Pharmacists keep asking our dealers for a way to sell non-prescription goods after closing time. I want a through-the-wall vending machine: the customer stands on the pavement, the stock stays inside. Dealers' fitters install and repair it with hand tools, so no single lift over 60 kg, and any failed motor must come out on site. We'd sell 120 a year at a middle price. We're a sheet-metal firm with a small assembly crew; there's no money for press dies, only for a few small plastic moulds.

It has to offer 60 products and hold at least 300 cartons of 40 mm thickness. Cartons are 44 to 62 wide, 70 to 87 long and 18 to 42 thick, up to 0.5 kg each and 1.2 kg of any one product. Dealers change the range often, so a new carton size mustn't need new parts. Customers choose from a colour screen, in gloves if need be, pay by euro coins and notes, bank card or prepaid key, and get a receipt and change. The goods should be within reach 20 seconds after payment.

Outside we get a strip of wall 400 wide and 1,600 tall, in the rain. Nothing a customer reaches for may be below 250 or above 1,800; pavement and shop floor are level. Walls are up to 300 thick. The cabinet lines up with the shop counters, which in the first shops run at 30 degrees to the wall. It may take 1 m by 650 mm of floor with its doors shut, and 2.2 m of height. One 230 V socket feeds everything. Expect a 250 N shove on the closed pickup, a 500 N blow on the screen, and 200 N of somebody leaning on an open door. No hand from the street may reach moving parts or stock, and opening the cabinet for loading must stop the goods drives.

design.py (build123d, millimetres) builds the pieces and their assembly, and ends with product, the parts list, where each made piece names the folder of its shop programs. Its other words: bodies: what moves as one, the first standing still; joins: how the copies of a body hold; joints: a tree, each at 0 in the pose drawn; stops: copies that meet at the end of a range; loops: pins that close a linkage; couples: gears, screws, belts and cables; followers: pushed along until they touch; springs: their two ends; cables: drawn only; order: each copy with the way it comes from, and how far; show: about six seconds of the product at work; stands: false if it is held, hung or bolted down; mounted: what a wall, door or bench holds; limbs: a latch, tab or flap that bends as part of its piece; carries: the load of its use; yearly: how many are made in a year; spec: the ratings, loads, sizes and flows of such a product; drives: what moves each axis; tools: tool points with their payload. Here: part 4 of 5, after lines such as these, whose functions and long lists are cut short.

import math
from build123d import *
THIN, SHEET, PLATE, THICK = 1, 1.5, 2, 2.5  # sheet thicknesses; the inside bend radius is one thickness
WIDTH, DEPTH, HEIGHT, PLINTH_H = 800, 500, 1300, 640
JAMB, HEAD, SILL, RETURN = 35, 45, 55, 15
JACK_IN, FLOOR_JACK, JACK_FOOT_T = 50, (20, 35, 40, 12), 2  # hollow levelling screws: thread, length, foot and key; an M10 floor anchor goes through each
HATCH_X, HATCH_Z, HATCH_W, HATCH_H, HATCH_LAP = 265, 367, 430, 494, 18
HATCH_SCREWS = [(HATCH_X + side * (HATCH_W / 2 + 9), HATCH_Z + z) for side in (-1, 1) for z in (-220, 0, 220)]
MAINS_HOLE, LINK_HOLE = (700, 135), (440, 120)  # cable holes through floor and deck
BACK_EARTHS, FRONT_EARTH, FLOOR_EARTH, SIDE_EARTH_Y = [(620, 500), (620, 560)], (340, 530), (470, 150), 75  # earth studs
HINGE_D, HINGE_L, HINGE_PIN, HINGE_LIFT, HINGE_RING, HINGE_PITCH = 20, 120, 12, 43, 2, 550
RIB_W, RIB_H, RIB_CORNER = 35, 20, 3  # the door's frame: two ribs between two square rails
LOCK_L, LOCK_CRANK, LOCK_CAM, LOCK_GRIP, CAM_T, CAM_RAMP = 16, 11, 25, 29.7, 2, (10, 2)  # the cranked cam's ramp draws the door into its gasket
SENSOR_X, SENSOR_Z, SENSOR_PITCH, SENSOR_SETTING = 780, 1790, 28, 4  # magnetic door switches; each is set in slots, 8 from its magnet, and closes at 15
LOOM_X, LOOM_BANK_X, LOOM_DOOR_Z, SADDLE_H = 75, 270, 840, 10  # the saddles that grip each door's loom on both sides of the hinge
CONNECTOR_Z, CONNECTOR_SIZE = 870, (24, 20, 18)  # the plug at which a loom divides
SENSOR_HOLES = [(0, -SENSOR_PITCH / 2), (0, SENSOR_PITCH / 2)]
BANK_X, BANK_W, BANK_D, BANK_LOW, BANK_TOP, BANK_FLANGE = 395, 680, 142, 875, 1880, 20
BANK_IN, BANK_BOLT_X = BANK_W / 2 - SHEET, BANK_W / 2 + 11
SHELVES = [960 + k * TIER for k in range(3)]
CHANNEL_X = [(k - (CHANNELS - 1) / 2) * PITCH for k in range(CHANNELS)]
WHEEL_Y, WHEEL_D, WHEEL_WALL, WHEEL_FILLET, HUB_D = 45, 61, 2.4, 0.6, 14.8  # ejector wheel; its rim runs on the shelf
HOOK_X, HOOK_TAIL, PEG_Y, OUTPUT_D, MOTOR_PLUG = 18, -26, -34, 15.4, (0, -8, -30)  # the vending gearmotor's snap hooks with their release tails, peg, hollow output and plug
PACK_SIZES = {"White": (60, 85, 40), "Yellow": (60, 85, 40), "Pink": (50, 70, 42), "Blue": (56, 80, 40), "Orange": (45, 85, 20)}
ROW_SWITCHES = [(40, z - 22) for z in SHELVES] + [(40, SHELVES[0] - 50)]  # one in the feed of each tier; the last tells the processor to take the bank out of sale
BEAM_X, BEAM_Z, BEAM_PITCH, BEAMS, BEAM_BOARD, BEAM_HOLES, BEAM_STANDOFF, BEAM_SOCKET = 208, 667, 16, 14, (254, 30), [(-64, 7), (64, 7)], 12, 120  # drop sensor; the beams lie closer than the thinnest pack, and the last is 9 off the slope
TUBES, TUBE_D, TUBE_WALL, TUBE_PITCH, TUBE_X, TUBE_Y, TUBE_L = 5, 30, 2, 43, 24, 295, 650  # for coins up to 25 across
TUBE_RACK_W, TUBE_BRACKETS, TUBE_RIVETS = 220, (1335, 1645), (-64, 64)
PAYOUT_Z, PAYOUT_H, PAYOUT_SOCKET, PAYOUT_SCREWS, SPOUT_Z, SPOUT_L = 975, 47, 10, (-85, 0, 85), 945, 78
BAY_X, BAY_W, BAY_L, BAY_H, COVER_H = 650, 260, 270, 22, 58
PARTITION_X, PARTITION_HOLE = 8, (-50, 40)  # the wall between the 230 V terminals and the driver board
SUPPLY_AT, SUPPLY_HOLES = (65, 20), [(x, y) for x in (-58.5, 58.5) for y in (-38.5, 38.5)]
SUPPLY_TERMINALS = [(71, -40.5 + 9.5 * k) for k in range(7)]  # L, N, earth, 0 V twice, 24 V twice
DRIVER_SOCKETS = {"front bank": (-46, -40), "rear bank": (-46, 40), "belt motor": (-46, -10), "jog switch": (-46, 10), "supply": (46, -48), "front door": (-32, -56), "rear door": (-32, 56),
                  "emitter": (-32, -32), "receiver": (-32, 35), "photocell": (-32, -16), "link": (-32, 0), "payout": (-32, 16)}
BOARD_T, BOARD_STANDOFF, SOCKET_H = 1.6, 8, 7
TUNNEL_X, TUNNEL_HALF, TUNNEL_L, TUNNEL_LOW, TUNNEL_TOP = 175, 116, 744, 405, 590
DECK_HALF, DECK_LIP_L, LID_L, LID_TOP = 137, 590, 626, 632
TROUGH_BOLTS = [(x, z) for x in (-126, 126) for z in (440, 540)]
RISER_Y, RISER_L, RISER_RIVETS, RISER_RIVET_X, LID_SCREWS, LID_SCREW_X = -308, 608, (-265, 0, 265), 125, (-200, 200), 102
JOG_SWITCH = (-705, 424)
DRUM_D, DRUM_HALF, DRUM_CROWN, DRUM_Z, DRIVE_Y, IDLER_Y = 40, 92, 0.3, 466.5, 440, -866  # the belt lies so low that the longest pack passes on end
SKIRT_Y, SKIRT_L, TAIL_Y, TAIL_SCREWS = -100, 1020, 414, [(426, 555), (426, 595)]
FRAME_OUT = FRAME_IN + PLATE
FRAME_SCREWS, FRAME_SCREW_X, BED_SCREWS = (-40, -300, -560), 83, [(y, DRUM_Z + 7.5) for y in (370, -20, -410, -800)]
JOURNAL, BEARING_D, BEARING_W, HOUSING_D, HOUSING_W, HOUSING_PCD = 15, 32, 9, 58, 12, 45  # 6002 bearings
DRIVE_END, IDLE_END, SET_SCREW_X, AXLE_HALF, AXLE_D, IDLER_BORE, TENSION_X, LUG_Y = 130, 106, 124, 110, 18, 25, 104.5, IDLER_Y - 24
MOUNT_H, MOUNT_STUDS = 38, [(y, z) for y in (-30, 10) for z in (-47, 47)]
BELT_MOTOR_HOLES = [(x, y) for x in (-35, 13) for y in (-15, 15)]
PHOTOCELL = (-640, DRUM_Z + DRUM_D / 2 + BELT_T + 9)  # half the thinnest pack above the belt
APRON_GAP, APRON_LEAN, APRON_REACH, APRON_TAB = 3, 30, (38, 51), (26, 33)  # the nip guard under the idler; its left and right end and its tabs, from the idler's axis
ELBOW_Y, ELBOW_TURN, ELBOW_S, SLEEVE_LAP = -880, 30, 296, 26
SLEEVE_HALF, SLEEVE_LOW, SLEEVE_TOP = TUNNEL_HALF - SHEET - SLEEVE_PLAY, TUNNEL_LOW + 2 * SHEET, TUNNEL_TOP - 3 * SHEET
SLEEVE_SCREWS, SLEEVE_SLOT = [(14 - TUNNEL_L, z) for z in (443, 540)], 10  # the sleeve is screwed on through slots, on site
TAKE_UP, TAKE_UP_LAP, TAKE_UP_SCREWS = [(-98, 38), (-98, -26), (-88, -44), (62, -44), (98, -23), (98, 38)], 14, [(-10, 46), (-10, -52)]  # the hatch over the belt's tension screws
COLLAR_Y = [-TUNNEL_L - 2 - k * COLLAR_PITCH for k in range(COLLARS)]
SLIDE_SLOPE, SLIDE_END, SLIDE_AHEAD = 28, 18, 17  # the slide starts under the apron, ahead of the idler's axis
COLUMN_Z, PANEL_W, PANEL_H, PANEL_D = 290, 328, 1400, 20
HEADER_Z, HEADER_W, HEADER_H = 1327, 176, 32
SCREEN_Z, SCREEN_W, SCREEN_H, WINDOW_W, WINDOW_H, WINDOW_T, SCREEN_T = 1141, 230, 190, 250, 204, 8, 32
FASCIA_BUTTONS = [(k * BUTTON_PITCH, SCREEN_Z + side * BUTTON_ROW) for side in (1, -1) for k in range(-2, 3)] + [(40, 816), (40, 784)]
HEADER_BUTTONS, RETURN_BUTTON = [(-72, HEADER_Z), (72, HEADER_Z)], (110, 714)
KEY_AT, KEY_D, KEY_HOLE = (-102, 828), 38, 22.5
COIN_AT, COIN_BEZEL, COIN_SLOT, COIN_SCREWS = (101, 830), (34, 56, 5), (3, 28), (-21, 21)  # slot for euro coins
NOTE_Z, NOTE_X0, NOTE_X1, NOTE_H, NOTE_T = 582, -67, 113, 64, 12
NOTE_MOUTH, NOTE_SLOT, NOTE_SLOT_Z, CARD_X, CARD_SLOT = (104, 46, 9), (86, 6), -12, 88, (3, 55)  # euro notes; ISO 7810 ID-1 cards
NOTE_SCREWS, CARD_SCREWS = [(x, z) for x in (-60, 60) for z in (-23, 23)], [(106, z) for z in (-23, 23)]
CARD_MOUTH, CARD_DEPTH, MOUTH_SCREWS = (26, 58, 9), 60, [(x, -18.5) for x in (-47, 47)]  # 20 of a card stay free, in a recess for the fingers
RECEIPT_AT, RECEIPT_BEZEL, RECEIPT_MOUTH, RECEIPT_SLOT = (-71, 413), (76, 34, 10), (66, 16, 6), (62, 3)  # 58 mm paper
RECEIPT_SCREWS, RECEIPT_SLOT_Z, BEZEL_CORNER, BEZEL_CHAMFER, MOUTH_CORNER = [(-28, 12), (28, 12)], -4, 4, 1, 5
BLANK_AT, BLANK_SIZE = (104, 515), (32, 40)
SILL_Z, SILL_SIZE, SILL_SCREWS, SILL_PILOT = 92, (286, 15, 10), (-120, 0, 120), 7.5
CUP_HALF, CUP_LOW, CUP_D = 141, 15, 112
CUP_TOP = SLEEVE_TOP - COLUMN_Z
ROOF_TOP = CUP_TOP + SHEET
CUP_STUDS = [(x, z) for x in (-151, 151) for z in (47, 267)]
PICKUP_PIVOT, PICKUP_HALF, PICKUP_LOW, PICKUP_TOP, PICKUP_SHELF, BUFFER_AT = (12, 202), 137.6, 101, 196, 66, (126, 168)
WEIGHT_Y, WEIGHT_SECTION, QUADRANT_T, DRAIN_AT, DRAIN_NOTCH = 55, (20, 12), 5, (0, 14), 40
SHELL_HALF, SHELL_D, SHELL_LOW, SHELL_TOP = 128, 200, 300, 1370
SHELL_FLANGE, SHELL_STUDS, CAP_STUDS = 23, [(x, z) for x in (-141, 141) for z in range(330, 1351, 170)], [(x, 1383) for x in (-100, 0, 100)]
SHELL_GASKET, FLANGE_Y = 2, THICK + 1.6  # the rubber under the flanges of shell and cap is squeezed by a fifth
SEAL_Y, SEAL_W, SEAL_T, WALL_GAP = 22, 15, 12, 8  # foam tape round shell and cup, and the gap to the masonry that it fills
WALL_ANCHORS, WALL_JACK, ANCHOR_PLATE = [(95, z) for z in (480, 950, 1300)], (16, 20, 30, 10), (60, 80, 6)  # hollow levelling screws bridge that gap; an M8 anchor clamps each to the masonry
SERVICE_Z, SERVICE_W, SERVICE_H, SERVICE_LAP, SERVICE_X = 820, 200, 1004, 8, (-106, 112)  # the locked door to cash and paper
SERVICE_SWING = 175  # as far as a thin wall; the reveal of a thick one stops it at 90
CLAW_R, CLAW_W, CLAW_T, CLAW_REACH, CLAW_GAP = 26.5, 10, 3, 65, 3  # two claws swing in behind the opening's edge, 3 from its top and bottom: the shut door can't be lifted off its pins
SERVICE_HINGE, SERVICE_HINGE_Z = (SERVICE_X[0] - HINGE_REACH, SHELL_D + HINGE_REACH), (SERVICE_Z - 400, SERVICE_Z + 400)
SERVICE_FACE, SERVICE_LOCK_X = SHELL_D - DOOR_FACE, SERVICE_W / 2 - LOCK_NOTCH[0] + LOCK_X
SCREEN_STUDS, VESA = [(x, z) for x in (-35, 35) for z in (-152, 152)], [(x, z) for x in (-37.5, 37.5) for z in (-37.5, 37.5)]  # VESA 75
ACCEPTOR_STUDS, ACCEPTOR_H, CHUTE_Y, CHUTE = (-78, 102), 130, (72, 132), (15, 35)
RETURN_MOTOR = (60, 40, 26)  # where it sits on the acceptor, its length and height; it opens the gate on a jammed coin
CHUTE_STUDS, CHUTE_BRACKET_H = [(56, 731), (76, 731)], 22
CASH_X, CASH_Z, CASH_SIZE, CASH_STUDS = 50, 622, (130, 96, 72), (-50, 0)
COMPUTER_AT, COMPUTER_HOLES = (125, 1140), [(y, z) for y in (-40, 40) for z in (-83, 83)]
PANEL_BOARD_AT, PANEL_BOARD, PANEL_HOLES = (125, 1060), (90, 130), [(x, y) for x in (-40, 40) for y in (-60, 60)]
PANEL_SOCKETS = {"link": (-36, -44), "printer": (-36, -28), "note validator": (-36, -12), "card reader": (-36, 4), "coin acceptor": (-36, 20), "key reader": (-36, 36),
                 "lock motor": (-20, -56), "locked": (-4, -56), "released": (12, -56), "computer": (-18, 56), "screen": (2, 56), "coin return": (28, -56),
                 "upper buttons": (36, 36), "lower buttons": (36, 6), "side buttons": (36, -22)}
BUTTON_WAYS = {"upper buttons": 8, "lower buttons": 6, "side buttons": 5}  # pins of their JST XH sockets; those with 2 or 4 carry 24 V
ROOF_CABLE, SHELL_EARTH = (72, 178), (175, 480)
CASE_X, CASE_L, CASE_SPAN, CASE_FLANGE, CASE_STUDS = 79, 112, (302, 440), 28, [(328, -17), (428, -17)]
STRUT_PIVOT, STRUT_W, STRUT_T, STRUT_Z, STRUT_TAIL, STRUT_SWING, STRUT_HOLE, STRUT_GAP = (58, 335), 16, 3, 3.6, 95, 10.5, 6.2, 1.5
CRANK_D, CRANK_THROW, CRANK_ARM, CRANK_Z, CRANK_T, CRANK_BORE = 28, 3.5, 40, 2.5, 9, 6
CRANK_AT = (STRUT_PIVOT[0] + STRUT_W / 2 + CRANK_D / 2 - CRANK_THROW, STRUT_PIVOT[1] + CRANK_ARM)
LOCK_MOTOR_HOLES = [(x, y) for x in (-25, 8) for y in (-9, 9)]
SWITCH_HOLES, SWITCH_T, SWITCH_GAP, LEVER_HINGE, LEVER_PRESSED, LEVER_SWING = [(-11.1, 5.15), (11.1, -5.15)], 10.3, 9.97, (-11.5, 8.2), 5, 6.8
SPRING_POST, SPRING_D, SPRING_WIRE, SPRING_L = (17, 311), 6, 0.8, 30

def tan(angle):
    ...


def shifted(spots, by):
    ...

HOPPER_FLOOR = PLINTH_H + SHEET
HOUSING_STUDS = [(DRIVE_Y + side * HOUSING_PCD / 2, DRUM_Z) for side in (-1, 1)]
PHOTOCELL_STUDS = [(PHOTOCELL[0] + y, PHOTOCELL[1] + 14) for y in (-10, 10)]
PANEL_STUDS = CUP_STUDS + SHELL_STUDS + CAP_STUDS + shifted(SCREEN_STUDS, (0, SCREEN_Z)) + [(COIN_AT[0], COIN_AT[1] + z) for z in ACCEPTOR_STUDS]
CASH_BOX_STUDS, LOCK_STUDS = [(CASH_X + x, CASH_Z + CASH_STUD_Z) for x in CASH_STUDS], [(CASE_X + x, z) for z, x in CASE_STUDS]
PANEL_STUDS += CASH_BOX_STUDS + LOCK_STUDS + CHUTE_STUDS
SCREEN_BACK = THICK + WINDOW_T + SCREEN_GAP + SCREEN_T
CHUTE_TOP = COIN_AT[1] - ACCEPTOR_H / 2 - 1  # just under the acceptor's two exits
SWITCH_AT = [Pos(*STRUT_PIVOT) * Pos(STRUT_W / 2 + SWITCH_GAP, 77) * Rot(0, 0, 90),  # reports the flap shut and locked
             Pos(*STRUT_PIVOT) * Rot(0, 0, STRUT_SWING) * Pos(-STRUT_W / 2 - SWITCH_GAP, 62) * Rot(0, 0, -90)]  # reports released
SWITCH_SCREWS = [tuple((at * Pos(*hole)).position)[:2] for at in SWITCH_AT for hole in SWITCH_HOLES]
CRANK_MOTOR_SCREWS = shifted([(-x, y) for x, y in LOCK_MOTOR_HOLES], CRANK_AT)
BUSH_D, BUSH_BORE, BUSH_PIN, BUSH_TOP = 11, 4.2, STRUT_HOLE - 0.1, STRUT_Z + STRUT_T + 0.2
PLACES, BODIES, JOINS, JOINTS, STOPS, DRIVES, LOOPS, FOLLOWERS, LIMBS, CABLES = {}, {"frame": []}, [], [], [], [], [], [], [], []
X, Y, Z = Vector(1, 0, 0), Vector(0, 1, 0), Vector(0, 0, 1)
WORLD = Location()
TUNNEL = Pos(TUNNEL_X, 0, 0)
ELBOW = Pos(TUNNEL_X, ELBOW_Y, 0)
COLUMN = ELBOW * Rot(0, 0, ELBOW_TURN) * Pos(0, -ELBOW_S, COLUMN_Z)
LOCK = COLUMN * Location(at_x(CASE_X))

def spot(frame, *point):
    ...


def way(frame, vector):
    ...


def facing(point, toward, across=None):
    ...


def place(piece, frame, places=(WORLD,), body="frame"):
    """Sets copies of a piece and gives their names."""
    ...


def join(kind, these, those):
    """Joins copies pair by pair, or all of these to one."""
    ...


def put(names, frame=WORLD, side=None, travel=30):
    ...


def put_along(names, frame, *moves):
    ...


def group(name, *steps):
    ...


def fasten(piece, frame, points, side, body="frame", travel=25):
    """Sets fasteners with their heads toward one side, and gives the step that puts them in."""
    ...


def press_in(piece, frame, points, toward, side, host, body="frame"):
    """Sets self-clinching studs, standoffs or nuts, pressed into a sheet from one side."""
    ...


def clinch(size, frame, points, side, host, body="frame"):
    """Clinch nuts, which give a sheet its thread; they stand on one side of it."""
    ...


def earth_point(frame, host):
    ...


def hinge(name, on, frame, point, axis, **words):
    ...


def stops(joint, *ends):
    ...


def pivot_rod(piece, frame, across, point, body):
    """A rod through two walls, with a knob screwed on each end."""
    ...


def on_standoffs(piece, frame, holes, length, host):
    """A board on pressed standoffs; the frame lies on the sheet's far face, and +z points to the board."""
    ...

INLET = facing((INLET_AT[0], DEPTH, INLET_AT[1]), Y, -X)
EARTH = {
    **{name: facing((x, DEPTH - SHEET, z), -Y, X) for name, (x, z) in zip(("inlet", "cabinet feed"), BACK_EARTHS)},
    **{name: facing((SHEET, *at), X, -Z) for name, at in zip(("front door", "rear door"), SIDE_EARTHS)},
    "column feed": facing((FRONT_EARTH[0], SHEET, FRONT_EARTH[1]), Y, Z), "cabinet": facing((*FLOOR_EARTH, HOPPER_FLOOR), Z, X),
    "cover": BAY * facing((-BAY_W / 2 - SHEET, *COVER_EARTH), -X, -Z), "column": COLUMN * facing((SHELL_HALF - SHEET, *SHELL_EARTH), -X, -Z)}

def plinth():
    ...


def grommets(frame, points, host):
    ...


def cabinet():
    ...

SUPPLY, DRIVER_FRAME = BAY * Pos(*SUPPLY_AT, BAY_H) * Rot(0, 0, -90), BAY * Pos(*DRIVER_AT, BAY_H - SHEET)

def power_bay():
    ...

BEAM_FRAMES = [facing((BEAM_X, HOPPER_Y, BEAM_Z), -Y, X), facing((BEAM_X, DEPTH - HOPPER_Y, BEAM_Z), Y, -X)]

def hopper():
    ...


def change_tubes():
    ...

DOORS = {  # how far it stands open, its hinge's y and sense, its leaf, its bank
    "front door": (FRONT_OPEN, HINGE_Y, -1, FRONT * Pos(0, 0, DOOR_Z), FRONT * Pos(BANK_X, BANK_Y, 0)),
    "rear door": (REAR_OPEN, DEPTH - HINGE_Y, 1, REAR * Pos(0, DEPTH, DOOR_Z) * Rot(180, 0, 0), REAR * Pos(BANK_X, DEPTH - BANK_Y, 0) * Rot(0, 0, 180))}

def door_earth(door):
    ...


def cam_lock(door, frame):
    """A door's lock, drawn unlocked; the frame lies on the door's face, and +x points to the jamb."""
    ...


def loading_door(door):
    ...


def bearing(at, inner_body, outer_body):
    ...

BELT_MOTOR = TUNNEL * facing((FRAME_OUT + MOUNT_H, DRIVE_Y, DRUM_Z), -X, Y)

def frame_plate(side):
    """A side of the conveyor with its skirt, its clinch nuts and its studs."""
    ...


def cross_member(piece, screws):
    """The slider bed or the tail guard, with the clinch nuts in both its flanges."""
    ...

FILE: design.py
def conveyor():
    drum = place("Drive drum", TUNNEL * facing((0, DRIVE_Y, DRUM_Z), X, Y), body="belt drum")
    idler, axle = (place(piece, TUNNEL * facing((0, IDLER_Y, DRUM_Z), X, Y), body=body) for piece, body in (("Idler drum", "idler"), ("Idler axle", "frame")))
    belt = place("Belt", TUNNEL * Pos(0, (DRIVE_Y + IDLER_Y) / 2, DRUM_Z))
    apron = place("Belt apron", TUNNEL * Pos(0, IDLER_Y, DRUM_Z) * Rot(-90 - APRON_LEAN, 0, 0))
    idler_steps = [put(idler), put(axle, WORLD, X, 230)]
    for side in (1, -1):
        inner, outer = bearing(TUNNEL * facing((side * (DRUM_HALF - BEARING_W), IDLER_Y, DRUM_Z), X * side), "frame", "idler")
        join("press", inner + outer, axle + idler)
        idler_steps.append(put(inner + outer, WORLD, X * side, 40))
    steps = [group("idler", *idler_steps), frame_plate(-1), frame_plate(1), cross_member("Slider bed", BED_SCREWS), cross_member("Tail guard", TAIL_SCREWS),
             put(["@frame plate -1"]), put(["@slider bed"], WORLD, X), put(["@idler"], WORLD, X, 230), put(drum, WORLD, X, 230),
             put(belt, WORLD, X, 230), put(["@tail guard"], WORLD, X), put(apron, WORLD, X), put(["@frame plate 1"], WORLD, X, 60)]
    for side in (1, -1):
        at = TUNNEL * facing((side * FRAME_OUT, DRIVE_Y, DRUM_Z), X * side, Y)
        housing, (inner, outer) = place("Bearing housing", at), bearing(at, "belt drum", "frame")
        join("press", inner + outer, drum + housing)
        steps += [fasten("Screw M4x6", TUNNEL, [(side * FRAME_OUT, y, z) for y, z in BED_SCREWS + TAIL_SCREWS], X * side),
                  group(f"drum bearing {side}", put(housing), put(inner + outer, WORLD, X * -side, 20)), put([f"@drum bearing {side}"], WORLD, X * side, 45),
                  fasten("Lock nut M4", TUNNEL, [(side * (FRAME_OUT + HOUSING_W), y, z) for y, z in HOUSING_STUDS], X * side)]
    mount, motor, shaft = place("Motor mount", TUNNEL * Pos(FRAME_OUT, DRIVE_Y, DRUM_Z)), place("Belt motor", BELT_MOTOR), place("Belt motor shaft", BELT_MOTOR, body="belt drum")
    collars = place("Lock nut M5", TUNNEL, [facing((side * TENSION_X, LUG_Y, DRUM_Z), Y) for side in (-1, 1)])  # each is a thrust collar, set on the bench, so that a key alone stretches the belt by 0.2 % and tracks it
    steps += [put(collars, WORLD, Z), fasten("Screw M5x45", TUNNEL, [(side * TENSION_X, LUG_Y - PLATE, DRUM_Z) for side in (-1, 1)], -Y, travel=55),
              group("belt motor", put(mount), put(motor + shaft, WORLD, X), fasten("Screw M4x8", BELT_MOTOR, [(x, y, THICK) for x, y in BELT_MOTOR_HOLES], Z)), put(["@belt motor"], WORLD, X, 50),
              fasten("Lock nut M4", TUNNEL, [(FRAME_OUT + THICK, DRIVE_Y + y, DRUM_Z + z) for y, z in MOUNT_STUDS], X),
              fasten("Set screw M3x5", TUNNEL, [(SET_SCREW_X, DRIVE_Y + 8, DRUM_Z)], Y, "belt drum"),  # on the shaft's flat, with thread locker
              put(place("Photocell", TUNNEL * facing((-FRAME_OUT, *PHOTOCELL), -X, -Y)), WORLD, -X),
              fasten("Lock nut M3", TUNNEL, [(-FRAME_OUT - 10, y, z) for y, z in PHOTOCELL_STUDS], -X)]
    hinge("belt drum", "frame", TUNNEL, (0, DRIVE_Y, DRUM_Z), X)
    hinge("idler", "frame", TUNNEL, (0, IDLER_Y, DRUM_Z), X)
    DRIVES.append({"joint": "belt drum", "by": motor + shaft, "rated": 0.65, "peak": 1.3, "speed": 600})
    return [group("conveyor", *steps), put(["@conveyor"], WORLD, Y, 1420), fasten("Screw M5x8", TUNNEL, [(side * FRAME_SCREW_X, y, TUNNEL_LOW) for side in (-1, 1) for y in FRAME_SCREWS], -Z)]


def tunnel():
    trough = place("Tunnel trough", TUNNEL)
    switch = place("Rocker switch", TUNNEL * facing((TUNNEL_HALF, *JOG_SWITCH), X, Z))
    join("snap", switch, trough)
    steps = [put(trough, WORLD, -Y), fasten("Screw M5x8", TUNNEL, [(x, -SHEET, z) for x, z in TROUGH_BOLTS], -Y), *conveyor(), put(switch, WORLD, X),
             put(place("Tunnel deck", TUNNEL * Pos(0, 0, TUNNEL_TOP)), WORLD, Z, 40)]
    for side in (1, -1):
        riser = place("Lid riser", TUNNEL * Pos(0, RISER_Y, TUNNEL_TOP) * Rot(0, 0, 90 - 90 * side))
        steps += [group(f"lid riser {side}", put(riser), clinch(4, TUNNEL, [(side * LID_SCREW_X, RISER_Y + y, LID_TOP - SHEET - PLATE) for y in LID_SCREWS], -Z, riser)), put([f"@lid riser {side}"], WORLD, Z)]
    return [*steps, fasten("Rivet grip 5", TUNNEL, [(side * RISER_RIVET_X, RISER_Y + y, TUNNEL_TOP + PLATE) for side in (-1, 1) for y in RISER_RIVETS], Z),
            put(place("Tunnel lid", TUNNEL * Pos(0, 0, LID_TOP)), WORLD, Z, 50),
            fasten("Screw M4x6", TUNNEL, [(side * LID_SCREW_X, RISER_Y + y, LID_TOP) for side in (-1, 1) for y in LID_SCREWS], Z),
            put(place("Plinth hatch", Pos(HATCH_X, DEPTH, HATCH_Z)), WORLD, Y), fasten("Screw M4x6", WORLD, [(x, DEPTH + SHEET, z) for x, z in HATCH_SCREWS], Y)]


LOCK_MOTOR = LOCK * Pos(*CRANK_AT, -THICK) * Rot(0, 0, 180)
SPRING = LOCK * facing((STRUT_PIVOT[0] - STRUT_W / 2 - SPRING_L, SPRING_POST[1], STRUT_Z), X)


def pickup_lock():
    case, motor = place("Lock case", LOCK), place("Lock motor", LOCK_MOTOR)
    shaft = place("Lock motor shaft", LOCK * Pos(*CRANK_AT, -THICK), body="lock crank")
    crank = place("Lock crank", LOCK * Pos(CRANK_AT[0] + CRANK_THROW, CRANK_AT[1], CRANK_Z), body="lock crank")
    steps = [put(case), press_in(f"Standoff M3x{BOARD_STANDOFF}", LOCK, [(*SPRING_POST, -THICK)], Z, -Z, case), put(motor + shaft, LOCK, -Z),
             fasten("Screw M3x6", LOCK, [(x, y, 0) for x, y in CRANK_MOTOR_SCREWS], Z), put(crank, LOCK, Z),
             fasten("Set screw M3x12", LOCK, [(CRANK_AT[0] + 14.5, CRANK_AT[1], CRANK_Z + CRANK_T / 2)], X, "lock crank"),  # on the shaft's flat, with thread locker
             put(place("Strut bush", LOCK * Pos(*STRUT_PIVOT)), LOCK, Z), put(place("Lock strut", LOCK * Pos(*STRUT_PIVOT, STRUT_Z), body="lock strut"), LOCK, Z),
             put(place("Washer M4", LOCK * Pos(*STRUT_PIVOT, BUSH_TOP)), LOCK, Z), fasten("Screw M4x16", LOCK, [(*STRUT_PIVOT, BUSH_TOP + 0.8)], Z), fasten("Lock nut M4", LOCK, [(*STRUT_PIVOT, -THICK)], -Z),
             put(place("Strut spring", SPRING), LOCK, Z), fasten("Screw M3x6", LOCK, [(*SPRING_POST, BOARD_STANDOFF - THICK)], Z)]
    hinge("lock crank", "frame", LOCK, (*CRANK_AT, 0), Z)
    hinge("lock strut", "frame", LOCK, (*STRUT_PIVOT, STRUT_Z), Z, range=[0, STRUT_SWING + 0.1])
    DRIVES.append({"joint": "lock crank", "by": motor + shaft, "rated": 1, "peak": 2, "speed": 60})
    FOLLOWERS.append({"joint": "lock strut", "between": BODIES["lock strut"] + crank, "toward": -1})
    for at, name, pressed in zip(SWITCH_AT, ("locked switch", "released switch"), (LEVER_PRESSED, 0)):
        lever = place("Microswitch lever", LOCK * at * Pos(*LEVER_HINGE) * Rot(0, 0, LEVER_SWING - pressed), body=name)
        steps.append(put(place("Microswitch", LOCK * at) + lever, LOCK, Z))
        hinge(name, "frame", LOCK * at, (*LEVER_HINGE, SWITCH_T / 2), -Z, range=[-pressed, LEVER_SWING - pressed])
        FOLLOWERS.append({"joint": name, "between": lever + BODIES["lock strut"], "toward": -1})
    steps += [fasten("Screw M3x20", LOCK, [(x, y, SWITCH_T) for x, y in SWITCH_SCREWS], Z), fasten("Lock nut M3", LOCK, [(x, y, -THICK) for x, y in SWITCH_SCREWS], -Z)]
    nuts = place("Flange nut M4", COLUMN, [facing((x, 2 * THICK, z), Y) for x, z in LOCK_STUDS])
    return [group("pickup lock", *steps), put_along(["@pickup lock"], COLUMN, Y * 9, Z * 104, Y * 115, Z * 22, Y * 90), put_along(nuts, COLUMN, Y * 230, Z * 1100)]


PICKUP_OPEN = round(math.degrees(math.asin((CUP_D - SHEET - 3 - PICKUP_PIVOT[0] - 0.17) / (PICKUP_PIVOT[1] - PICKUP_LOW))), 1)


def wall_sleeve():
    inner, outer, floor = place("Inner wall", ELBOW), place("Outer wall", ELBOW), place("Sleeve floor", ELBOW * Pos(0, 0, SLEEVE_LOW))
    slide = place("Pickup slide", COLUMN * Pos(0, CUP_D, SLIDE_END) * Rot(SLIDE_SLOPE, 0, 0))
    cup, bottom = place("Left cup wall", COLUMN) + place("Right cup wall", COLUMN), place("Cup floor", COLUMN * Pos(0, 0, CUP_LOW))
    back, roof = place("Cup back", COLUMN), place("Sleeve roof", ELBOW * Pos(0, 0, SLEEVE_TOP))
    for wall in (inner, outer):
        join("weld", floor + slide + back + roof, wall)  # TIG stitch welds
    join("weld", floor, slide)
    for plate in (back, roof, bottom):
        join("weld", cup, plate)
    kerb = place("Roof kerb", COLUMN * Pos(0, 0, ROOF_TOP))
    join("weld", bottom, back)
    join("weld", kerb, roof)  # a seam weld
    nuts = [place("Rivet nut", TUNNEL, [facing((side * SLEEVE_HALF, y, z), X * side) for y, z in SLEEVE_SCREWS]) for side in (1, -1)]
    join("stake", nuts[0], inner)
    join("stake", nuts[1], outer)
    collars = place("Sleeve collar", TUNNEL, [Pos(0, y, 0) for y in COLLAR_Y])
    buffers = place("Flap buffer", COLUMN, [facing((side * BUFFER_AT[0], CUP_D - SHEET, BUFFER_AT[1]), Y) for side in (-1, 1)])
    join("glue", collars, roof)
    join("glue", buffers, back)
    flap = place("Pickup flap", COLUMN, body="pickup flap")
    weight = place("Flap weight", COLUMN * Pos(0, WEIGHT_Y, PICKUP_TOP - SHEET - WEIGHT_SECTION[1] / 2), body="pickup flap")
    quadrant = place("Flap quadrant", COLUMN * Pos(CASE_X + STRUT_Z + STRUT_T / 2, 0, 0), body="pickup flap")
    join("weld", weight + quadrant, flap)
    join("weld", quadrant, weight)
    bushes = [place("Flap bush", COLUMN * facing((side * PICKUP_HALF, *PICKUP_PIVOT), X * side), body="pickup flap") for side in (1, -1)]
    join("press", bushes[0] + bushes[1], flap)  # their collars are caught between the flap and the cup's walls
    hinge("pickup flap", "frame", COLUMN, (0, *PICKUP_PIVOT), X, range=[0, PICKUP_OPEN], holds_by="hand", after={"lock crank": 180})
    stops("pickup flap", (0, flap[0], "Street panel-1"), (PICKUP_OPEN, flap[0], buffers[0]))
    steps = [put(outer), put(floor, WORLD, X, 60), put(slide, WORLD, Z, 320), put(inner, WORLD, X, 60), put(back, COLUMN, -Y), put(cup, COLUMN, -Y), put(bottom, WORLD, -Z), put(roof, WORLD, Z),
             put(kerb, WORLD, Z), put(nuts[0], WORLD, X, 15), put(nuts[1], WORLD, -X, 15), clinch(4, ELBOW, [(x, y, SLEEVE_TOP) for x, y in TAKE_UP_SCREWS], -Z, roof), put(collars, WORLD, Y, 120),
             put(place("Sleeve hatch", ELBOW * Pos(0, 0, SLEEVE_TOP + SHEET)), WORLD, Z), fasten("Screw M4x6", ELBOW, [(x, y, SLEEVE_TOP + 2 * SHEET) for x, y in TAKE_UP_SCREWS], Z),
             put(buffers, COLUMN, -Y, 120), grommets(COLUMN, [(*ROOF_CABLE, ROOF_TOP)], roof),
             group("pickup flap", put(flap), put(weight, COLUMN, Y), put(quadrant, COLUMN, Y, 70), put(bushes[0], COLUMN, X), put(bushes[1], COLUMN, -X)), put(["@pickup flap"], COLUMN, -Y, 80),
             *pivot_rod("Pickup rod", COLUMN, 2 * CUP_HALF, PICKUP_PIVOT, "frame")]
    return [group("wall sleeve", *steps), put(["@wall sleeve"], WORLD, -Y, 200),
            *[fasten("Screw M4x12", TUNNEL, [(side * TUNNEL_HALF, y, z) for y, z in SLEEVE_SCREWS], X * side) for side in (-1, 1)]]


def on_panel(point, s=0):
    """The frame of a bezel or unit at a point of the street panel; +z faces the customer."""
    return COLUMN * facing((point[0], s, point[1]), -Y, X)


def from_behind(piece, points, s):
    return fasten(piece, COLUMN, [(x, s, z) for x, z in points], Y)


BUTTONS = FASCIA_BUTTONS + HEADER_BUTTONS + [RETURN_BUTTON]
PANEL_BOARD_FRAME = COLUMN * facing((SHELL_HALF, *PANEL_BOARD_AT), -X, -Y)


def service_door(shell):
    """Gives the step that welds its hinge pins to the shell, and those that build and hang it."""
    name, spots = "service door", [Pos(*SERVICE_HINGE, z) for z in SERVICE_HINGE_Z]
    pins, sockets = place("Hinge pin", COLUMN, [at * Rot(0, 0, -90) for at in spots]), place("Hinge socket", COLUMN, spots, name)
    cover = place("Service cover", COLUMN * Pos(0, 0, SERVICE_Z), body=name)
    claws = place("Door claw", COLUMN, [Pos(*SERVICE_HINGE, SERVICE_Z + side * (SERVICE_H / 2 - CLAW_GAP - CLAW_T / 2) - CLAW_T / 2) for side in (-1, 1)], name)
    join("weld", pins, shell)
    join("weld", sockets + claws, cover)
    hinge(name, "frame", COLUMN, (*SERVICE_HINGE, SERVICE_Z), Z, range=[0, SERVICE_SWING], lifts_off=True)
    stops(name, (0, cover[0], shell[0]))
    leaf = group(name, put(cover), put(sockets, COLUMN, -X), put(claws, COLUMN, -Y, 50), *cam_lock(name, COLUMN * facing((SERVICE_LOCK_X, SERVICE_FACE, SERVICE_Z), Y, X)))
    opened = {"turn": {"at": spot(COLUMN, *SERVICE_HINGE, SERVICE_Z), "axis": way(COLUMN, Z), "angle": 90}}  # it is hung while it stands open
    return put(pins, COLUMN, Y), [leaf, put_along([f"@{name}"], COLUMN, Z * (HINGE_LIFT + 10), Y * 60) | opened]

def street_column():
    panel = place("Street panel", COLUMN)
    plates = place("Fascia", COLUMN) + place("Header plate", COLUMN * Pos(0, 0, HEADER_Z)) + place("Blanking plate", COLUMN * Pos(BLANK_AT[0], 0, BLANK_AT[1]))
    window = place("Screen window", COLUMN * Pos(0, THICK, SCREEN_Z))
    spacer, gasket = place("Screen spacer", COLUMN * Pos(0, THICK + WINDOW_T, SCREEN_Z)), place("Column gasket", COLUMN)
    join("glue", plates + window + gasket, panel)  # bedded all round in sealant, so that no water stands behind them
    join("glue", spacer, window)
    fronts = place("Push button", WORLD, [on_panel(at, 0 if at == RETURN_BUTTON else -PLATE) for at in BUTTONS]) + place("Key reader", on_panel(KEY_AT, -PLATE))
    bezels = place("Coin bezel", on_panel(COIN_AT)) + place("Note bezel", on_panel((0, NOTE_Z))) + place("Receipt bezel", on_panel(RECEIPT_AT)) + place("Pickup sill", on_panel((0, SILL_Z)))
    acceptor = place("Coin acceptor", on_panel(COIN_AT, THICK))
    units = place("Note validator", on_panel((0, NOTE_Z), THICK)) + place("Card reader", on_panel((CARD_X, NOTE_Z), THICK)) + place("Printer", on_panel(RECEIPT_AT, THICK))
    chutes = [place(piece, COLUMN * Pos(COIN_AT[0], s, CHUTE_TOP)) for piece, s in zip(("Cash chute", "Return chute"), CHUTE_Y)]
    bracket = place("Chute bracket", COLUMN)
    join("weld", chutes[0] + chutes[1], bracket)
    screen = group("screen", put(place("Screen", on_panel((0, SCREEN_Z), SCREEN_BACK - SCREEN_T))), put(place("Screen bracket", COLUMN * Pos(0, THICK, SCREEN_Z)), COLUMN, Y, 50),
                   from_behind("Screw M4x8", shifted(VESA, (0, SCREEN_Z)), SCREEN_BACK + PLATE))
    steps = [put(panel), press_in("Stud M4x10", COLUMN, [(x, 0, z) for x, z in PANEL_STUDS], Y, -Y, panel), put(plates, COLUMN, -Y), put(fronts, COLUMN, -Y, 60),
             fasten("Button nut", COLUMN, [(x, THICK, z) for x, z in BUTTONS], Y, travel=50), fasten("Key reader nut", COLUMN, [(KEY_AT[0], THICK, KEY_AT[1])], Y, travel=60),
             put(bezels, COLUMN, -Y), fasten("Screw M3x5", COLUMN, [(x, NOTE_MOUTH[2] - NOTE_T, NOTE_Z + z) for x, z in MOUTH_SCREWS], -Y),
             from_behind("Screw M3x6", shifted([(0, z) for z in COIN_SCREWS], COIN_AT), THICK), from_behind("Tapping screw", [(x, SILL_Z) for x in SILL_SCREWS], THICK),
             put(units + acceptor + window, COLUMN, Y), put(spacer, COLUMN, Y), from_behind("Screw M4x10", shifted(NOTE_SCREWS + CARD_SCREWS, (0, NOTE_Z)), THICK + 2),
             from_behind("Screw M3x8", shifted(RECEIPT_SCREWS, RECEIPT_AT), THICK + 2), from_behind("Nut M4", shifted([(0, z) for z in ACCEPTOR_STUDS], COIN_AT), THICK + 2),
             group("coin chutes", put(bracket), put(chutes[0] + chutes[1], COLUMN, X)), put(["@coin chutes"], COLUMN, Y, 180), from_behind("Nut M4", CHUTE_STUDS, THICK + PLATE),
             screen, put(["@screen"], COLUMN, Y, 50), from_behind("Nut M4", shifted(SCREEN_STUDS, (0, SCREEN_Z)), THICK + PLATE), put(gasket, COLUMN, Y, 200)]
    shell, cap = place("Column shell", COLUMN), place("Column cap", COLUMN * Pos(0, 0, SHELL_TOP))
    join("weld", cap, shell)  # a seam weld
    seal, bead = place("Wall seal", COLUMN), place("Roof seal", COLUMN)
    join("glue", seal + bead, shell)
    join("glue", bead, ["Sleeve roof-1"])
    doublers = [place("Anchor plate", COLUMN, [facing((side * (SHELL_HALF - SHEET), y, z), X * -side, Y) for y, z in WALL_ANCHORS]) for side in (1, -1)]
    jacks = [place("Wall jack", COLUMN, [facing((side * (SHELL_HALF + WALL_GAP), y, z), X * -side) for y, z in WALL_ANCHORS]) for side in (1, -1)]
    join("weld", doublers[0] + doublers[1], shell)  # stitch welds
    hinge_pins, door = service_door(shell)
    wall, computer_studs = SHEET - SHELL_HALF, shifted(COMPUTER_HOLES, COMPUTER_AT)
    inside = [put(shell), put(cap, WORLD, Z), hinge_pins, put(doublers[0], COLUMN, -X), put(doublers[1], COLUMN, X), *earth_point(EARTH["column"], shell),
              press_in("Stud M4x12", COLUMN, [(-SHELL_HALF, y, z) for y, z in computer_studs], X, -X, shell), *on_standoffs("Panel board", PANEL_BOARD_FRAME, PANEL_HOLES, BOARD_STANDOFF, shell),
              put_along(place("Computer", COLUMN * facing((wall, *COMPUTER_AT), X, Y)), COLUMN, X * 40, Y * 150), fasten("Nut M4", COLUMN, [(wall + 2, y, z) for y, z in computer_studs], X)]
    return [group("street panel", *steps), put(["@street panel"], COLUMN, -Y, 200), from_behind("Nut M4", CUP_STUDS, THICK + SHEET),
            group("column shell", *inside), put_along(["@column shell"], COLUMN, Y * 25, Z * 1150), from_behind("Nut M4", SHELL_STUDS + CAP_STUDS, FLANGE_Y + SHEET), *pickup_lock(),
            put_along(place("Cash box", COLUMN * Pos(CASH_X, THICK, CASH_Z)), COLUMN, Y * 9, X * -30, Y * 220), from_behind("Thumb nut", CASH_BOX_STUDS, THICK + THIN),
            *door, put(jacks[0], COLUMN, X), put(jacks[1], COLUMN, -X), {"put": bead, "in_place": "poured"}, {"put": seal, "in_place": "wound"}]


ORDER = [*plinth(), *cabinet(), *power_bay(), *hopper(), *change_tubes(), *tunnel(), *wall_sleeve(), *street_column(), *loading_door("front door"), *loading_door("rear door")]


# ---------------------------------------------------------------- wiring

def cable(d, finish, *stations):
    """A cable through (body, point) stations: straight between them, and round each corner at three and a half diameters."""
    bodies, points = [body for body, _ in stations], [Vector(*point) for _, point in stations]
    legs = [b - a for a, b in zip(points, points[1:])]
    through = [(bodies[0], points[0], legs[0])]
    for k, (before, after) in enumerate(zip(legs, legs[1:]), 1):
        reach = 3.5 * d * tan(before.get_angle(after) / 2)
        reach = min(reach, before.length * (0.49 if k > 1 else 0.95), after.length * (0.49 if k < len(legs) - 1 else 0.95))
        through += [(bodies[k], points[k] - before.normalized() * reach, before), (bodies[k], points[k] + after.normalized() * reach, after)]
    through.append((bodies[-1], points[-1], legs[-1]))
    CABLES.append({"d": d, "finish": finish, "through": [[body, spot(WORLD, *point), way(WORLD, leg.normalized())] for body, point, leg in through]})


def two_leads(frame, terminals, out, *stations):
    """A red and a black wire from two terminals, which run on side by side."""
    for colour, terminal, side in zip(("red", "black"), terminals, (-1, 1)):
        rest = [(body, tuple(Vector(*point) + Vector(0.6, 0.6, 0.6) * side)) for body, point in stations]
        cable(1.8, f"{colour} plastic", *run(frame, terminal, tuple(Vector(terminal) + out)), *rest)


def run(frame, *points, body="frame"):
    return [(body, spot(frame, *point)) for point in points]


def socket(frame, at, rise):
    """The last two stations of a cable that is plugged into a board."""
    top = BOARD_STANDOFF + BOARD_T + SOCKET_H
    return run(frame, (*at, top + rise), (*at, top))


def to_driver(name, y):
    """From the lane at y on the cabinet's floor, through the power cover's window, to a socket of the driver board."""
    x0, y0, z0 = spot(DRIVER_FRAME, *DRIVER_SOCKETS[name], BOARD_STANDOFF + BOARD_T + SOCKET_H + 14)
    lane = 490 - 6 * list(DRIVER_SOCKETS).index(name)
    return run(WORLD, (lane, y, z0), (lane, y0, z0)) + socket(DRIVER_FRAME, DRIVER_SOCKETS[name], 14)


def to_panel(name, z):
    """From the height z, along the back of the column, to a socket of the panel board."""
    u, v = PANEL_SOCKETS[name]
    lane, height = ROOF_CABLE[0] - 7 * list(PANEL_SOCKETS).index(name), PANEL_BOARD_AT[1] + v
    return run(COLUMN, (lane, ROOF_CABLE[1] + 10, z), (lane, ROOF_CABLE[1] + 10, height - math.copysign(30, height - z))) + socket(PANEL_BOARD_FRAME, (u, v), 30)


def lug(frame, run_out=18, body="frame"):
    """The first two stations of a wire that is crimped in an earth lug."""
    return run(frame, (17, 0, 2.6), (17 + run_out, 0, 2.6), body=body)


def earth_wire(*stations):
    cable(2.6, "green plastic", *stations)


def mains_wiring():
    """The inlet's tabs take fully insulated receptacles."""
    hole_x, hole_y = MAINS_HOLE
    starts = {"brown": run(INLET, (-4, 14, -32), (-4, 14, -80)), "blue": run(INLET, (4, 14, -32), (4, 14, -80)), "green": lug(EARTH["cabinet feed"]) + run(EARTH["cabinet feed"], (35, 0, 60))}
    for k, (colour, start) in enumerate(starts.items()):
        x = hole_x + 4 * (k - 1)
        cable(2.6, f"{colour} plastic", *start, *run(WORLD, (x, hole_y, 570), (x, hole_y, HOPPER_FLOOR + BAY_H + 33)), *run(SUPPLY, (*SUPPLY_TERMINALS[k], 33), (*SUPPLY_TERMINALS[k], 19.5)))
    earth_wire(*run(INLET, (0, -11.5, -32), (0, -11.5, -55)), *run(EARTH["inlet"], (38, 0, 30)), *lug(EARTH["inlet"], 21)[::-1])
    floor = HOPPER_FLOOR + 8
    earth_wire(*lug(EARTH["cabinet feed"], 14), *run(EARTH["cabinet feed"], (31, 0, 70)), *run(WORLD, (hole_x, hole_y + 4, 580), (hole_x, hole_y + 4, floor), (FLOOR_EARTH[0] + 60, FLOOR_EARTH[1], floor)), *lug(EARTH["cabinet"])[::-1])
    earth_wire(*lug(EARTH["cabinet"], 12), *lug(EARTH["cover"], 22)[::-1])
    for k, colour, side in ((4, "black", 1), (5, "red", -1)):
        at = (DRIVER_SOCKETS["supply"][0], DRIVER_SOCKETS["supply"][1] + 2.5 * side)
        cable(2.6, f"{colour} plastic", *run(SUPPLY, (*SUPPLY_TERMINALS[k], 19.5), (*SUPPLY_TERMINALS[k], PARTITION_HOLE[1] + 2 * side)), *socket(DRIVER_FRAME, at, 25 + 2 * side))


def door_wiring(door):
    """The loom from the driver board over the hinge to its connector, on to the bank's switches, and from motor to motor; the earth strap, and the door switch's lead."""
    bank, sense, name = DOORS[door][4], DOORS[door][2], door.split()[0]
    floor = HOPPER_FLOOR + 10

    def inside(y):
        return y if sense < 0 else DEPTH - y

    sill, along, behind, tag_x = PLINTH_H + SILL + SADDLE_H, sense * LOOM_BANK_X, SADDLE_H - RIB_H, BANK_W / 2 - 17
    over_hinge = run(WORLD, (LOOM_X, inside(42), floor), (LOOM_X, inside(42), sill), (LOOM_X, inside(-25), sill))
    on_door = run(bank, (along, 50, sill + 10), (along, behind, LOOM_DOOR_Z - 50), (along, behind, CONNECTOR_Z - CONNECTOR_SIZE[1] / 2), body=door)
    cable(7, "light grey plastic", *to_driver(f"{name} bank", inside(32))[::-1], *run(WORLD, (340, inside(32), floor)), *over_hinge, *on_door)
    strap = LOOM_DOOR_Z - 95
    earth_wire(*lug(EARTH[door], 38), *run(WORLD, (60, inside(SIDE_EARTH_Y), strap), (60, inside(15), strap)), *run(bank, (sense * BANK_BOLT_X, 22, strap), body=door), *lug(door_earth(door), 30, door)[::-1])
    for k, (y, z) in enumerate(ROW_SWITCHES):  # each switch has a lead of its own from the connector
        back, lane, riser = -17 + 4.2 * k, CONNECTOR_Z + 36 - 4.2 * k, tag_x + (-2, 7, 2, -2)[k]
        lead = [(along, back, CONNECTOR_Z + CONNECTOR_SIZE[1] / 2), (along, back, lane), (tag_x - 18, back, lane)]
        rise = [(riser, 7, lane), (riser, 7, z + 3.5)] if k in (1, 2) else [(tag_x - 5, 24 - 5 * (k == 0), lane)]
        cable(4, "grey plastic", *run(bank, *lead, *rise, (tag_x, y, z + 3.5), body=door))
    for (y, z), shelf in zip(ROW_SWITCHES, SHELVES):
        plug = shelf - SHEET + MOTOR_PLUG[2]
        plugs = [(channel, WHEEL_Y + MOTOR_PLUG[1], plug) for channel in CHANNEL_X]
        cable(4, "black plastic", *run(bank, (tag_x, y, z - 3.5), (tag_x - 8, y, plug - 16), (plugs[-1][0] + 2, plugs[-1][1], plug - 16), (plugs[-1][0] + 2, *plugs[-1][1:]), body=door))
        for (x0, y0, _), (x1, _, _) in zip(plugs, plugs[1:]):
            cable(4, "black plastic", *run(bank, (x0 + 2, y0, plug), (x0 + 2, y0, plug - 16), (x1 - 2, y0, plug - 16), (x1 - 2, y0, plug), body=door))
    cable(4, "grey plastic", *run(WORLD, (SENSOR_X + 5, inside(22), SENSOR_Z - 22), (SENSOR_X + 5, inside(22), floor + 25), (SENSOR_X - 30, inside(70), floor + 25)), *to_driver(door, inside(70)))


def cabinet_wiring():
    for name, frame, end in zip(("emitter", "receiver"), BEAM_FRAMES, (1, -1)):
        lead = run(frame, (end * (BEAM_SOCKET + 4), 0, BEAM_STANDOFF - 3), (end * 180, 0, BEAM_STANDOFF - 3))
        cable(4, "grey plastic", *lead, *to_driver(name, lead[0][1][1]))
    cable(4, "grey plastic", *run(WORLD, (25, TUBE_Y - TUBE_RACK_W / 2, PAYOUT_Z + 20), (25, 120, PAYOUT_Z + 20), (25, 120, HOPPER_FLOOR + 10), (70, 54, HOPPER_FLOOR + 10), (340, 54, HOPPER_FLOOR + 10)), *to_driver("payout", 54))

    def up(name, dx, dy, z):
        x, y = LINK_HOLE[0] + dx, LINK_HOLE[1] + dy
        top = to_driver(name, y)
        return run(WORLD, (x, y, z), (x, y, top[0][1][2])) + top[1:]

    gap = (FRAME_OUT + TUNNEL_HALF) / 2 - 2.5  # between the conveyor's frame and the trough
    two_leads(BELT_MOTOR, [(-100, y, -16.5) for y in (-10.5, 10.5)], X * -20, *run(BELT_MOTOR, (-160, 0, -16.5)), *up("belt motor", 3.5, 3, DRUM_Z))
    cable(3, "grey plastic", *run(TUNNEL, (-gap, PHOTOCELL[0] + 15, PHOTOCELL[1] + 5), (-gap, 40, PHOTOCELL[1] + 5), (-gap, 40, 390)), *up("photocell", 4, -2, 390))
    y, z = JOG_SWITCH
    two_leads(TUNNEL, [(TUNNEL_HALF - 17, y, z + tag) for tag in (-3.5, 3.5)], X * -10, *run(TUNNEL, (TUNNEL_HALF - 27, y + 20, z), (gap, y + 50, z), (gap, 50, z)), *up("jog switch", 0, -4.5, z))
    z = SLEEVE_TOP - 21
    sleeve = run(ELBOW, (gap, gap * tan(ELBOW_TURN / 2), z)) + run(COLUMN, (*ROOF_CABLE, z - COLUMN_Z), (*ROOF_CABLE, 900))
    cable(5, "grey plastic", *up("link", -3.5, 1, z)[::-1], *run(TUNNEL, (gap, 60, z)), *sleeve, *to_panel("link", 900)[1:])
    z, (x, s) = z - 10, shifted([ROOF_CABLE], (5, 0))[0]
    sleeve = run(TUNNEL, (gap, 30, z)) + run(ELBOW, (gap, gap * tan(ELBOW_TURN / 2), z)) + run(COLUMN, (x, s, z - COLUMN_Z), (x, s, CUP_TOP + 30))
    earth_wire(*lug(EARTH["column feed"], 14), *sleeve, *lug(EARTH["column"], 110)[::-1])


def column_wiring():
    units = {"printer": ((RECEIPT_AT[0], 40, RECEIPT_AT[1] + 5), Z), "note validator": ((0, THICK + 120, NOTE_Z), Y), "card reader": ((CARD_X - 6, THICK + 95, NOTE_Z), Y),
             "coin acceptor": ((COIN_AT[0] - 17, 140, COIN_AT[1]), -X), "key reader": ((KEY_AT[0], 45 - PLATE, KEY_AT[1]), Y), "screen": ((-85, SCREEN_BACK, SCREEN_Z + 30), Y),
             "coin return": ((COIN_AT[0] - 14, RETURN_MOTOR[0], COIN_AT[1] + (ACCEPTOR_H + RETURN_MOTOR[2]) / 2), -X)}
    for name, (start, out) in units.items():
        first = tuple(Vector(start) + out * 20)
        behind = [(first[0], ROOF_CABLE[1] + 10, first[2])] * (name == "printer")
        cable(4, "grey plastic", *run(COLUMN, start, first, *behind), *to_panel(name, first[2] + 90 * (name == "screen")))
    face = SHEET - SHELL_HALF + 15
    cable(4, "grey plastic", *run(COLUMN, (face, COMPUTER_AT[0], COMPUTER_AT[1] + 75), (face, COMPUTER_AT[0], COMPUTER_AT[1] + 105)), *to_panel("computer", COMPUTER_AT[1] + 105))
    cable(4, "black plastic", *run(COLUMN, (face, 90, COMPUTER_AT[1] - 75), (face, 90, COMPUTER_AT[1] - 100), (-78, 80, COMPUTER_AT[1] - 100), (-78, 80, SCREEN_Z - 50), (-78, SCREEN_BACK, SCREEN_Z - 50)))
    two_leads(LOCK_MOTOR, [(-70.5, y, -12.5) for y in (-8, 8)], X * -15, *to_panel("lock motor", CRANK_AT[1]))
    for name, at in zip(("locked", "released"), SWITCH_AT):
        z = spot(at, 20, 0, 0)[1]
        two_leads(LOCK * at, [(20, -1.5, 7.5), (-9, -13, 7.5)], Z * 28, *run(LOCK, (ROOF_CABLE[1] + 10, z, 35.5)), *to_panel(name, z + 15))  # the make contact and the common
    chains = {"upper buttons": HEADER_BUTTONS[:1] + FASCIA_BUTTONS[:5] + HEADER_BUTTONS[1:], "lower buttons": FASCIA_BUTTONS[5:10], "side buttons": [RETURN_BUTTON] + FASCIA_BUTTONS[:9:-1]}
    for name, buttons in chains.items():
        tags = [(x, 37 if (x, z) == RETURN_BUTTON else 37 - PLATE, z) for x, z in buttons]
        for (x0, s0, z0), (x1, s1, z1) in zip(tags, tags[1:]):  # the common wire links the left tags
            bow = s0 + (10 if name == "side buttons" else 8)
            over = [(x - 4.75, bow, CHUTE_TOP - 10) for x in (x0, x1)] * ((x0, z0) == RETURN_BUTTON)  # over the chutes' bracket
            cable(2, "black plastic", *run(COLUMN, (x0 - 4.75, s0, z0), (x0 - 4.75, bow, z0 + 4), *over, (x1 - 4.75, bow, z1 + 4), (x1 - 4.75, s1, z1)))
        u, v = PANEL_SOCKETS[name]
        for pin, ((x, s, z), side) in enumerate([(tags[0], -1)] + [(tag, 1) for tag in tags]):  # it goes to the socket's last pin, and each right tag to a pin of its own
            behind = [(x + 4.75 * side, 47, z), (70, 47, z)] if (x, z) == RETURN_BUTTON else [(x + 4.75 * side, 57 if side > 0 else 100, z)]
            cable(1.5 if side > 0 else 2, "black plastic", *run(COLUMN, (x + 4.75 * side, s, z), *behind), *socket(PANEL_BOARD_FRAME, (u, v + 2.5 * ((BUTTON_WAYS[name] - 1) / 2 - pin)), 42))


mains_wiring()
cabinet_wiring()
column_wiring()
for each in DOORS:
    door_wiring(each)


# ---------------------------------------------------------------- materials and bought parts

IVORY, BEIGE, WHITE, GREEN, BLACK = "#dcd9cc paint", "#b9b0a0 paint", "#eeeeea paint", "#27483f paint", "black paint"
STEEL, GALVANISED, STAINLESS = "steel DC01", "galvanised steel DX51D", "stainless steel 304"
MADE = [
    (STEEL, IVORY, ["Plinth foot", "Plinth front", "Plinth back", "Plinth deck", "Plinth hatch", "Cabinet floor", "Left side", "Right side", "Cabinet roof", "Door skin", "Tunnel trough", "Tunnel deck", "Column shell", "Column cap", "Service cover"]),
    ("mild steel S235", IVORY, ["Door stop", "Door rib", "Door rail", "Jack gusset", "Anchor plate", "Door claw"]),
    (STEEL, BEIGE, ["Plain side", "Switch side", "Front cheek", "Rear cheek", "Hopper slope", "Hopper wall"]),
    (STEEL, WHITE, ["Shelf", "Harness tray"]),
    (STEEL, BLACK, ["Power cover", "Change spout", "Lid riser"]),
    (STEEL, GREEN, ["Street panel", "Blanking plate"]),
    (STEEL, "#17463a paint", ["Fascia"]),
    (STAINLESS, "#3f7563 paint", ["Pickup flap", "Flap weight", "Flap quadrant"]),
    (STEEL, "#8f9a55 zinc steel", ["Hinge post", "Low back", "Motor cover"]),
    (STEEL, "zinc steel", ["Tube bracket", "Lock case"]),
    ("mild steel S235", "zinc steel", ["Lock strut"]),
    (GALVANISED, "zinc steel", ["Top back", "Low divider", "Top divider", "Low end divider", "Top end divider", "Power tray", "Power partition", "Slider bed", "Belt skirt", "Tail guard", "Motor side", "Sensor side", "Motor mount", "Screen bracket", "Cash box"]),
    (STAINLESS, "stainless steel", ["Cash chute", "Return chute", "Chute bracket", "Tunnel lid", "Inner wall", "Outer wall", "Sleeve floor", "Sleeve roof", "Sleeve hatch", "Pickup slide", "Left cup wall", "Right cup wall", "Cup floor", "Cup back", "Coin bezel", "Roof kerb", "Belt apron"]),
    ("stainless steel 303", "stainless steel", ["Flap rod", "Pickup rod", "Idler axle"]),
    ("aluminium 6061-T6", "aluminium", ["Drive drum", "Idler drum", "Bearing housing", "Note bezel", "Receipt bezel"]),
    ("aluminium 6063-T6", "aluminium", ["Flap rail"]),
    ("brass C360", "brass", ["Lock crank", "Strut bush"]),
    ("spring steel", "steel", ["Strut spring"]),
    ("acetal (POM)", "white plastic", ["Ejector wheel", "Pusher", "Rod knob"]),
    ("PP", "clear", ["Exit gate"]),
    ("acetal (POM)", "black plastic", ["Pickup sill", "Switch pad"]),
    ("PC", "clear", ["Low flap", "Top flap", "Screen window"]),
    ("acrylic", "clear", ["Change tube"]),
    ("acrylic", "black plastic", ["Header plate", "Screen spacer"]),
    ("acrylic", "dark grey plastic", ["Magnet pad"]),
    ("foam", "#f0f0ec foam", ["Sleeve collar"]),
    ("rubber EPDM", "black rubber", ["Column gasket"]),
    ("FR4", "green", ["Driver board", "Panel board", "Emitter board", "Receiver board"]),
]


def unit(name, material, finish, grams, *threads):
    return {"bought": name, "material": material, "finish": finish, "grams": grams, **({"threads": list(threads)} if threads else {})}


def thread(d, start, end, male=False):
    return {"male": male, "d": d, "pitch": {3: 0.5, 4: 0.7, 5: 0.8, 16: 1.5, 20: 1.5}.get(d, 1), "from": list(start), "to": list(end)}


def tapped(d, spots, z0, z1):
    return [thread(d, (x, y, z0), (x, y, z1)) for x, y in spots]


VEND_MOTOR = "vending gear motor 24 V 24 rpm, 1.2 N m, 0.9 A stalled, with home switch and diode"
WORM_58, WORM_46 = "right-angle gear motor 24 V 100 rpm, 0.65 N m, 0.6 A, 2.5 A stalled, worm box 58 x 40", "right-angle gear motor 24 V 10 rpm, 1 N m, 0.15 A, 0.65 A stalled, worm box 46 x 32"
BULLET_HINGE, CAM_LOCK = "lift-off barrel hinge for welding, drop profile 20 x 120, pin 12", "keyed quarter-turn lock, barrel 19 x 16, ramped and cranked cam, grip 30"
BUTTON, MICROSWITCH, KEY_READER = "vandal-proof push button M19, momentary, 24 V 2 A", "miniature limit switch with a 26 mm lever, 24 V 5 A", "cashless key reader 24 V 1 W, M22"
STANDARDS = {"Screw M": "ISO7380", "Set screw M": "ISO4026", "Nut M": "ISO4032", "Lock nut M": "ISO10511", "Washer M": "ISO7089", "Stud M": "STUD", "Standoff M": "STANDOFF", "Clinch nut M": "CLINCH", "Thumb nut M": "DIN466"}
BOUGHT = {
    "Vend motor": unit(VEND_MOTOR, "ABS", "white plastic", 135),
    "Vend output": unit(VEND_MOTOR, "acetal (POM)", "white plastic", 5),
    "Belt motor": unit(WORM_58, "zinc alloy", "zinc alloy", 390, *tapped(4, BELT_MOTOR_HOLES, 0, -6)),
    "Belt motor shaft": unit(WORM_58, "steel", "steel", 19),
    "Lock motor": unit(WORM_46, "zinc alloy", "zinc alloy", 147, *tapped(3, LOCK_MOTOR_HOLES, 0, -5)),
    "Lock motor shaft": unit(WORM_46, "steel", "steel", 9),
    "Belt": unit("endless polyurethane conveyor belt 180 x 2738 x 1.5", "TPU", "#2f5d3a rubber", 840),
    "Bearing inner ring": {"bought": "BEARING 6002"},
    "Bearing outer ring": {"bought": "BEARING 6002"},
    "Hinge pin": unit(BULLET_HINGE, "mild steel S235", IVORY, 187),
    "Hinge socket": unit(BULLET_HINGE, "mild steel S235", IVORY, 106),
    "Lock barrel": unit(CAM_LOCK, "zinc alloy", "chrome", 18, thread(19, (0, 0, 0), (0, 0, 0.2 - LOCK_L), True)),
    "Lock nut": unit(CAM_LOCK, "mild steel", "zinc steel", 3, thread(19, (0, 0, 0), (0, 0, 3))),
    "Lock plug": unit(CAM_LOCK, "zinc alloy", "chrome", 14),
    "Lock cam": unit(CAM_LOCK, "mild steel", "zinc steel", 11),
    "Door switch": unit("magnetic safety door switch, 24 V 3 A, switching gap 15", "PA6", "black plastic", 42, *tapped(3, SENSOR_HOLES, 0, 8)),
    "Door magnet": unit("coded actuator magnet 38 x 44", "PA6", "grey plastic", 50),
    "Rocker switch": unit("snap-in rocker switch for 1.5 mm sheet, 24 V 6 A", "PA6", "black plastic", 4),
    "Mains inlet": unit("mains entry module IEC 60320 C14 with two-pole switch and 2 A fuse, 230 V", "PA6", "black plastic", 29),
    "Power supply": unit("caged switch-mode power supply 230 V to 24 V 6.5 A", "aluminium", "aluminium", 480, *tapped(3, SUPPLY_HOLES, 0, 2)),
    "Photocell": unit("diffuse photocell 24 V 0.5 W, NPN, with background suppression, set to 170", "PBT", "black plastic", 12),
    "Microswitch": unit(MICROSWITCH, "PBT", "black plastic", 6),
    "Microswitch lever": unit(MICROSWITCH, STAINLESS, "stainless steel", 0.6),
    "Push button": unit(BUTTON, STAINLESS, "stainless steel", 25, thread(19, (0, 0, 0), (0, 0, -16), True)),
    "Button nut": unit(BUTTON, "brass", "nickel", 4, thread(19, (0, 0, 0), (0, 0, 3))),
    "Key reader": unit(KEY_READER, "PC", "#b3141c plastic", 35, thread(22, (0, 0, 0), (0, 0, -18), True)),
    "Key reader nut": unit(KEY_READER, "brass", "nickel", 7, thread(22, (0, 0, 0), (0, 0, 4))),
    "Screen": unit("open-frame colour screen 10.4 inch in a steel rim 250 x 204, 24 V 12 W, VESA 75", "glass", "#1f3fc4 plastic", 1300, *tapped(4, VESA, -SCREEN_T, 8 - SCREEN_T)),
    "Computer": unit("fanless computer 24 V 15 W, with wall flanges", "aluminium", "black paint", 800),
    "Coin acceptor": unit("electronic coin acceptor 24 V 2 W, MDB, with return motor 24 V 0.3 A", "ABS", "grey plastic", 450),
    "Note validator": unit("banknote validator with stacker 24 V 10 W, MDB", "ABS", "black plastic", 1100),
    "Card reader": unit("card insertion reader 24 V 1 W, ISO 7810 ID-1", "ABS", "black plastic", 160),
    "Printer": unit("kiosk thermal printer 58 mm with roll, 24 V 15 W", "ABS", "black plastic", 520),
    "Change payout": unit("five-tube coin payout 24 V 10 W, MDB", "ABS", "white plastic", 650, *[thread(4, (0, y, PAYOUT_H / 2), (8, y, PAYOUT_H / 2)) for y in PAYOUT_SCREWS]),
    "Side gasket": unit("self-adhesive foam sealing tape 7 x 4.5, 1224 long", "foam", "#d8d8d2 foam", 5),
    "End gasket": unit("self-adhesive foam sealing tape 7 x 4.5, 752 long", "foam", "#d8d8d2 foam", 3),
    "Wall seal": unit("self-adhesive closed-cell foam joint tape 15 x 12, 3350 long", "foam", "#30302e foam", 70),
    "Loom connector": unit("15-way cable connector on a self-adhesive base, 24 V 5 A", "PA6", "white plastic", 9),
    **{name: unit(f"hollow levelling screw M{d} x 1.5, {length} long, foot {foot}, hexagon bore {key}", "steel", "zinc steel", grams, thread(d, (0, 0, JACK_FOOT_T), (0, 0, length), True))
       for name, (d, length, foot, key), grams in (("Jack screw", FLOOR_JACK, 60), ("Wall jack", WALL_JACK, 23))},
    "Jack nut": {"bought": "ISO4035 M20x1.5"},
    "Rivet nut": unit("blind rivet nut M4, flat head, sheet 0.5-3, stainless", STAINLESS, "stainless steel", 1.4, thread(4, (0, 0, -4), (0, 0, -9))) | {"set": True},
    "Roof seal": unit("polyurethane joint sealant, a bead 3.5 x 3, 670 long", "rubber", "grey rubber", 9),
    "Cable saddle": unit("self-adhesive cable saddle with tie, for a 7 mm loom", "PA6", "white plastic", 2),
    "Grommet": unit("open cable grommet, bore 15, groove 20 x 1.5", "rubber", "black rubber", 2),
    "Flap bush": unit("moulded plain bearing with collar, 6 x 8 x 4", "acetal (POM)", "grey plastic", 0.2),
    "Flap buffer": {"bought": "FOOT 10x3"},
    "Tapping screw": {"bought": "TAPPING 2.9x9.5"},
    "Thumb nut": {"bought": "DIN466 M4"},
    "Flange nut M4": unit("serrated flange nut M4, class 8, zinc plated", "steel", "zinc steel", 1.3, thread(4, (0, 0, 0), (0, 0, 4.6))),
    "Flange nut M5": unit("serrated flange nut M5, class 8, zinc plated, DIN 6923", "steel", "zinc steel", 2.1, thread(5, (0, 0, 0), (0, 0, 5))),
    "Bank stud": unit("weld stud M5 x 12, ISO 13918 PT, steel 4.8, copper plated", "mild steel S235", "copper plated steel", 1.6, thread(5, (0, 0, 1), (0, 0, 12), True)),
    "Earth stud": {"bought": "STUD M4x10", "finish": IVORY},  # its flush head is coated with the sheet; thread and seat are masked
    "Door earth stud": unit("earthing weld stud M4 x 10 with a 12 mm contact flange, steel 4.8, copper plated", "mild steel S235", "copper plated steel", 1.8, thread(4, (0, 0, 1), (0, 0, 10), True)),
    "Earth tag": unit("crimp ring lug M4 for one or two 1.5 mm2 earth wires", "copper", "tin", 1),
    **{name: {"bought": f"{standard} {name.split()[-1]}"} for name in PLACES for word, standard in STANDARDS.items() if name.startswith(word)},
    **{name: unit(f"blind rivet ISO 15977, 4 mm, set in a grip of {name.split()[-1]}", "aluminium", "aluminium", 0.7) | {"set": True} for name in PLACES if name.startswith("Rivet grip")},
    **{f"{colour} pack": unit(f"carton of pharmacy goods {w} x {d} x {h}", "card", f"{colour.lower()} paint", round(60 * w * d * h / math.prod(PACK_SIZES["White"]))) | {"prop": True} for colour, (w, d, h) in PACK_SIZES.items()},
}
PIECES = {name: {"folder": name.lower().replace(" ", "_"), "material": material, "finish": finish} for material, finish, names in MADE for name in names} | BOUGHT
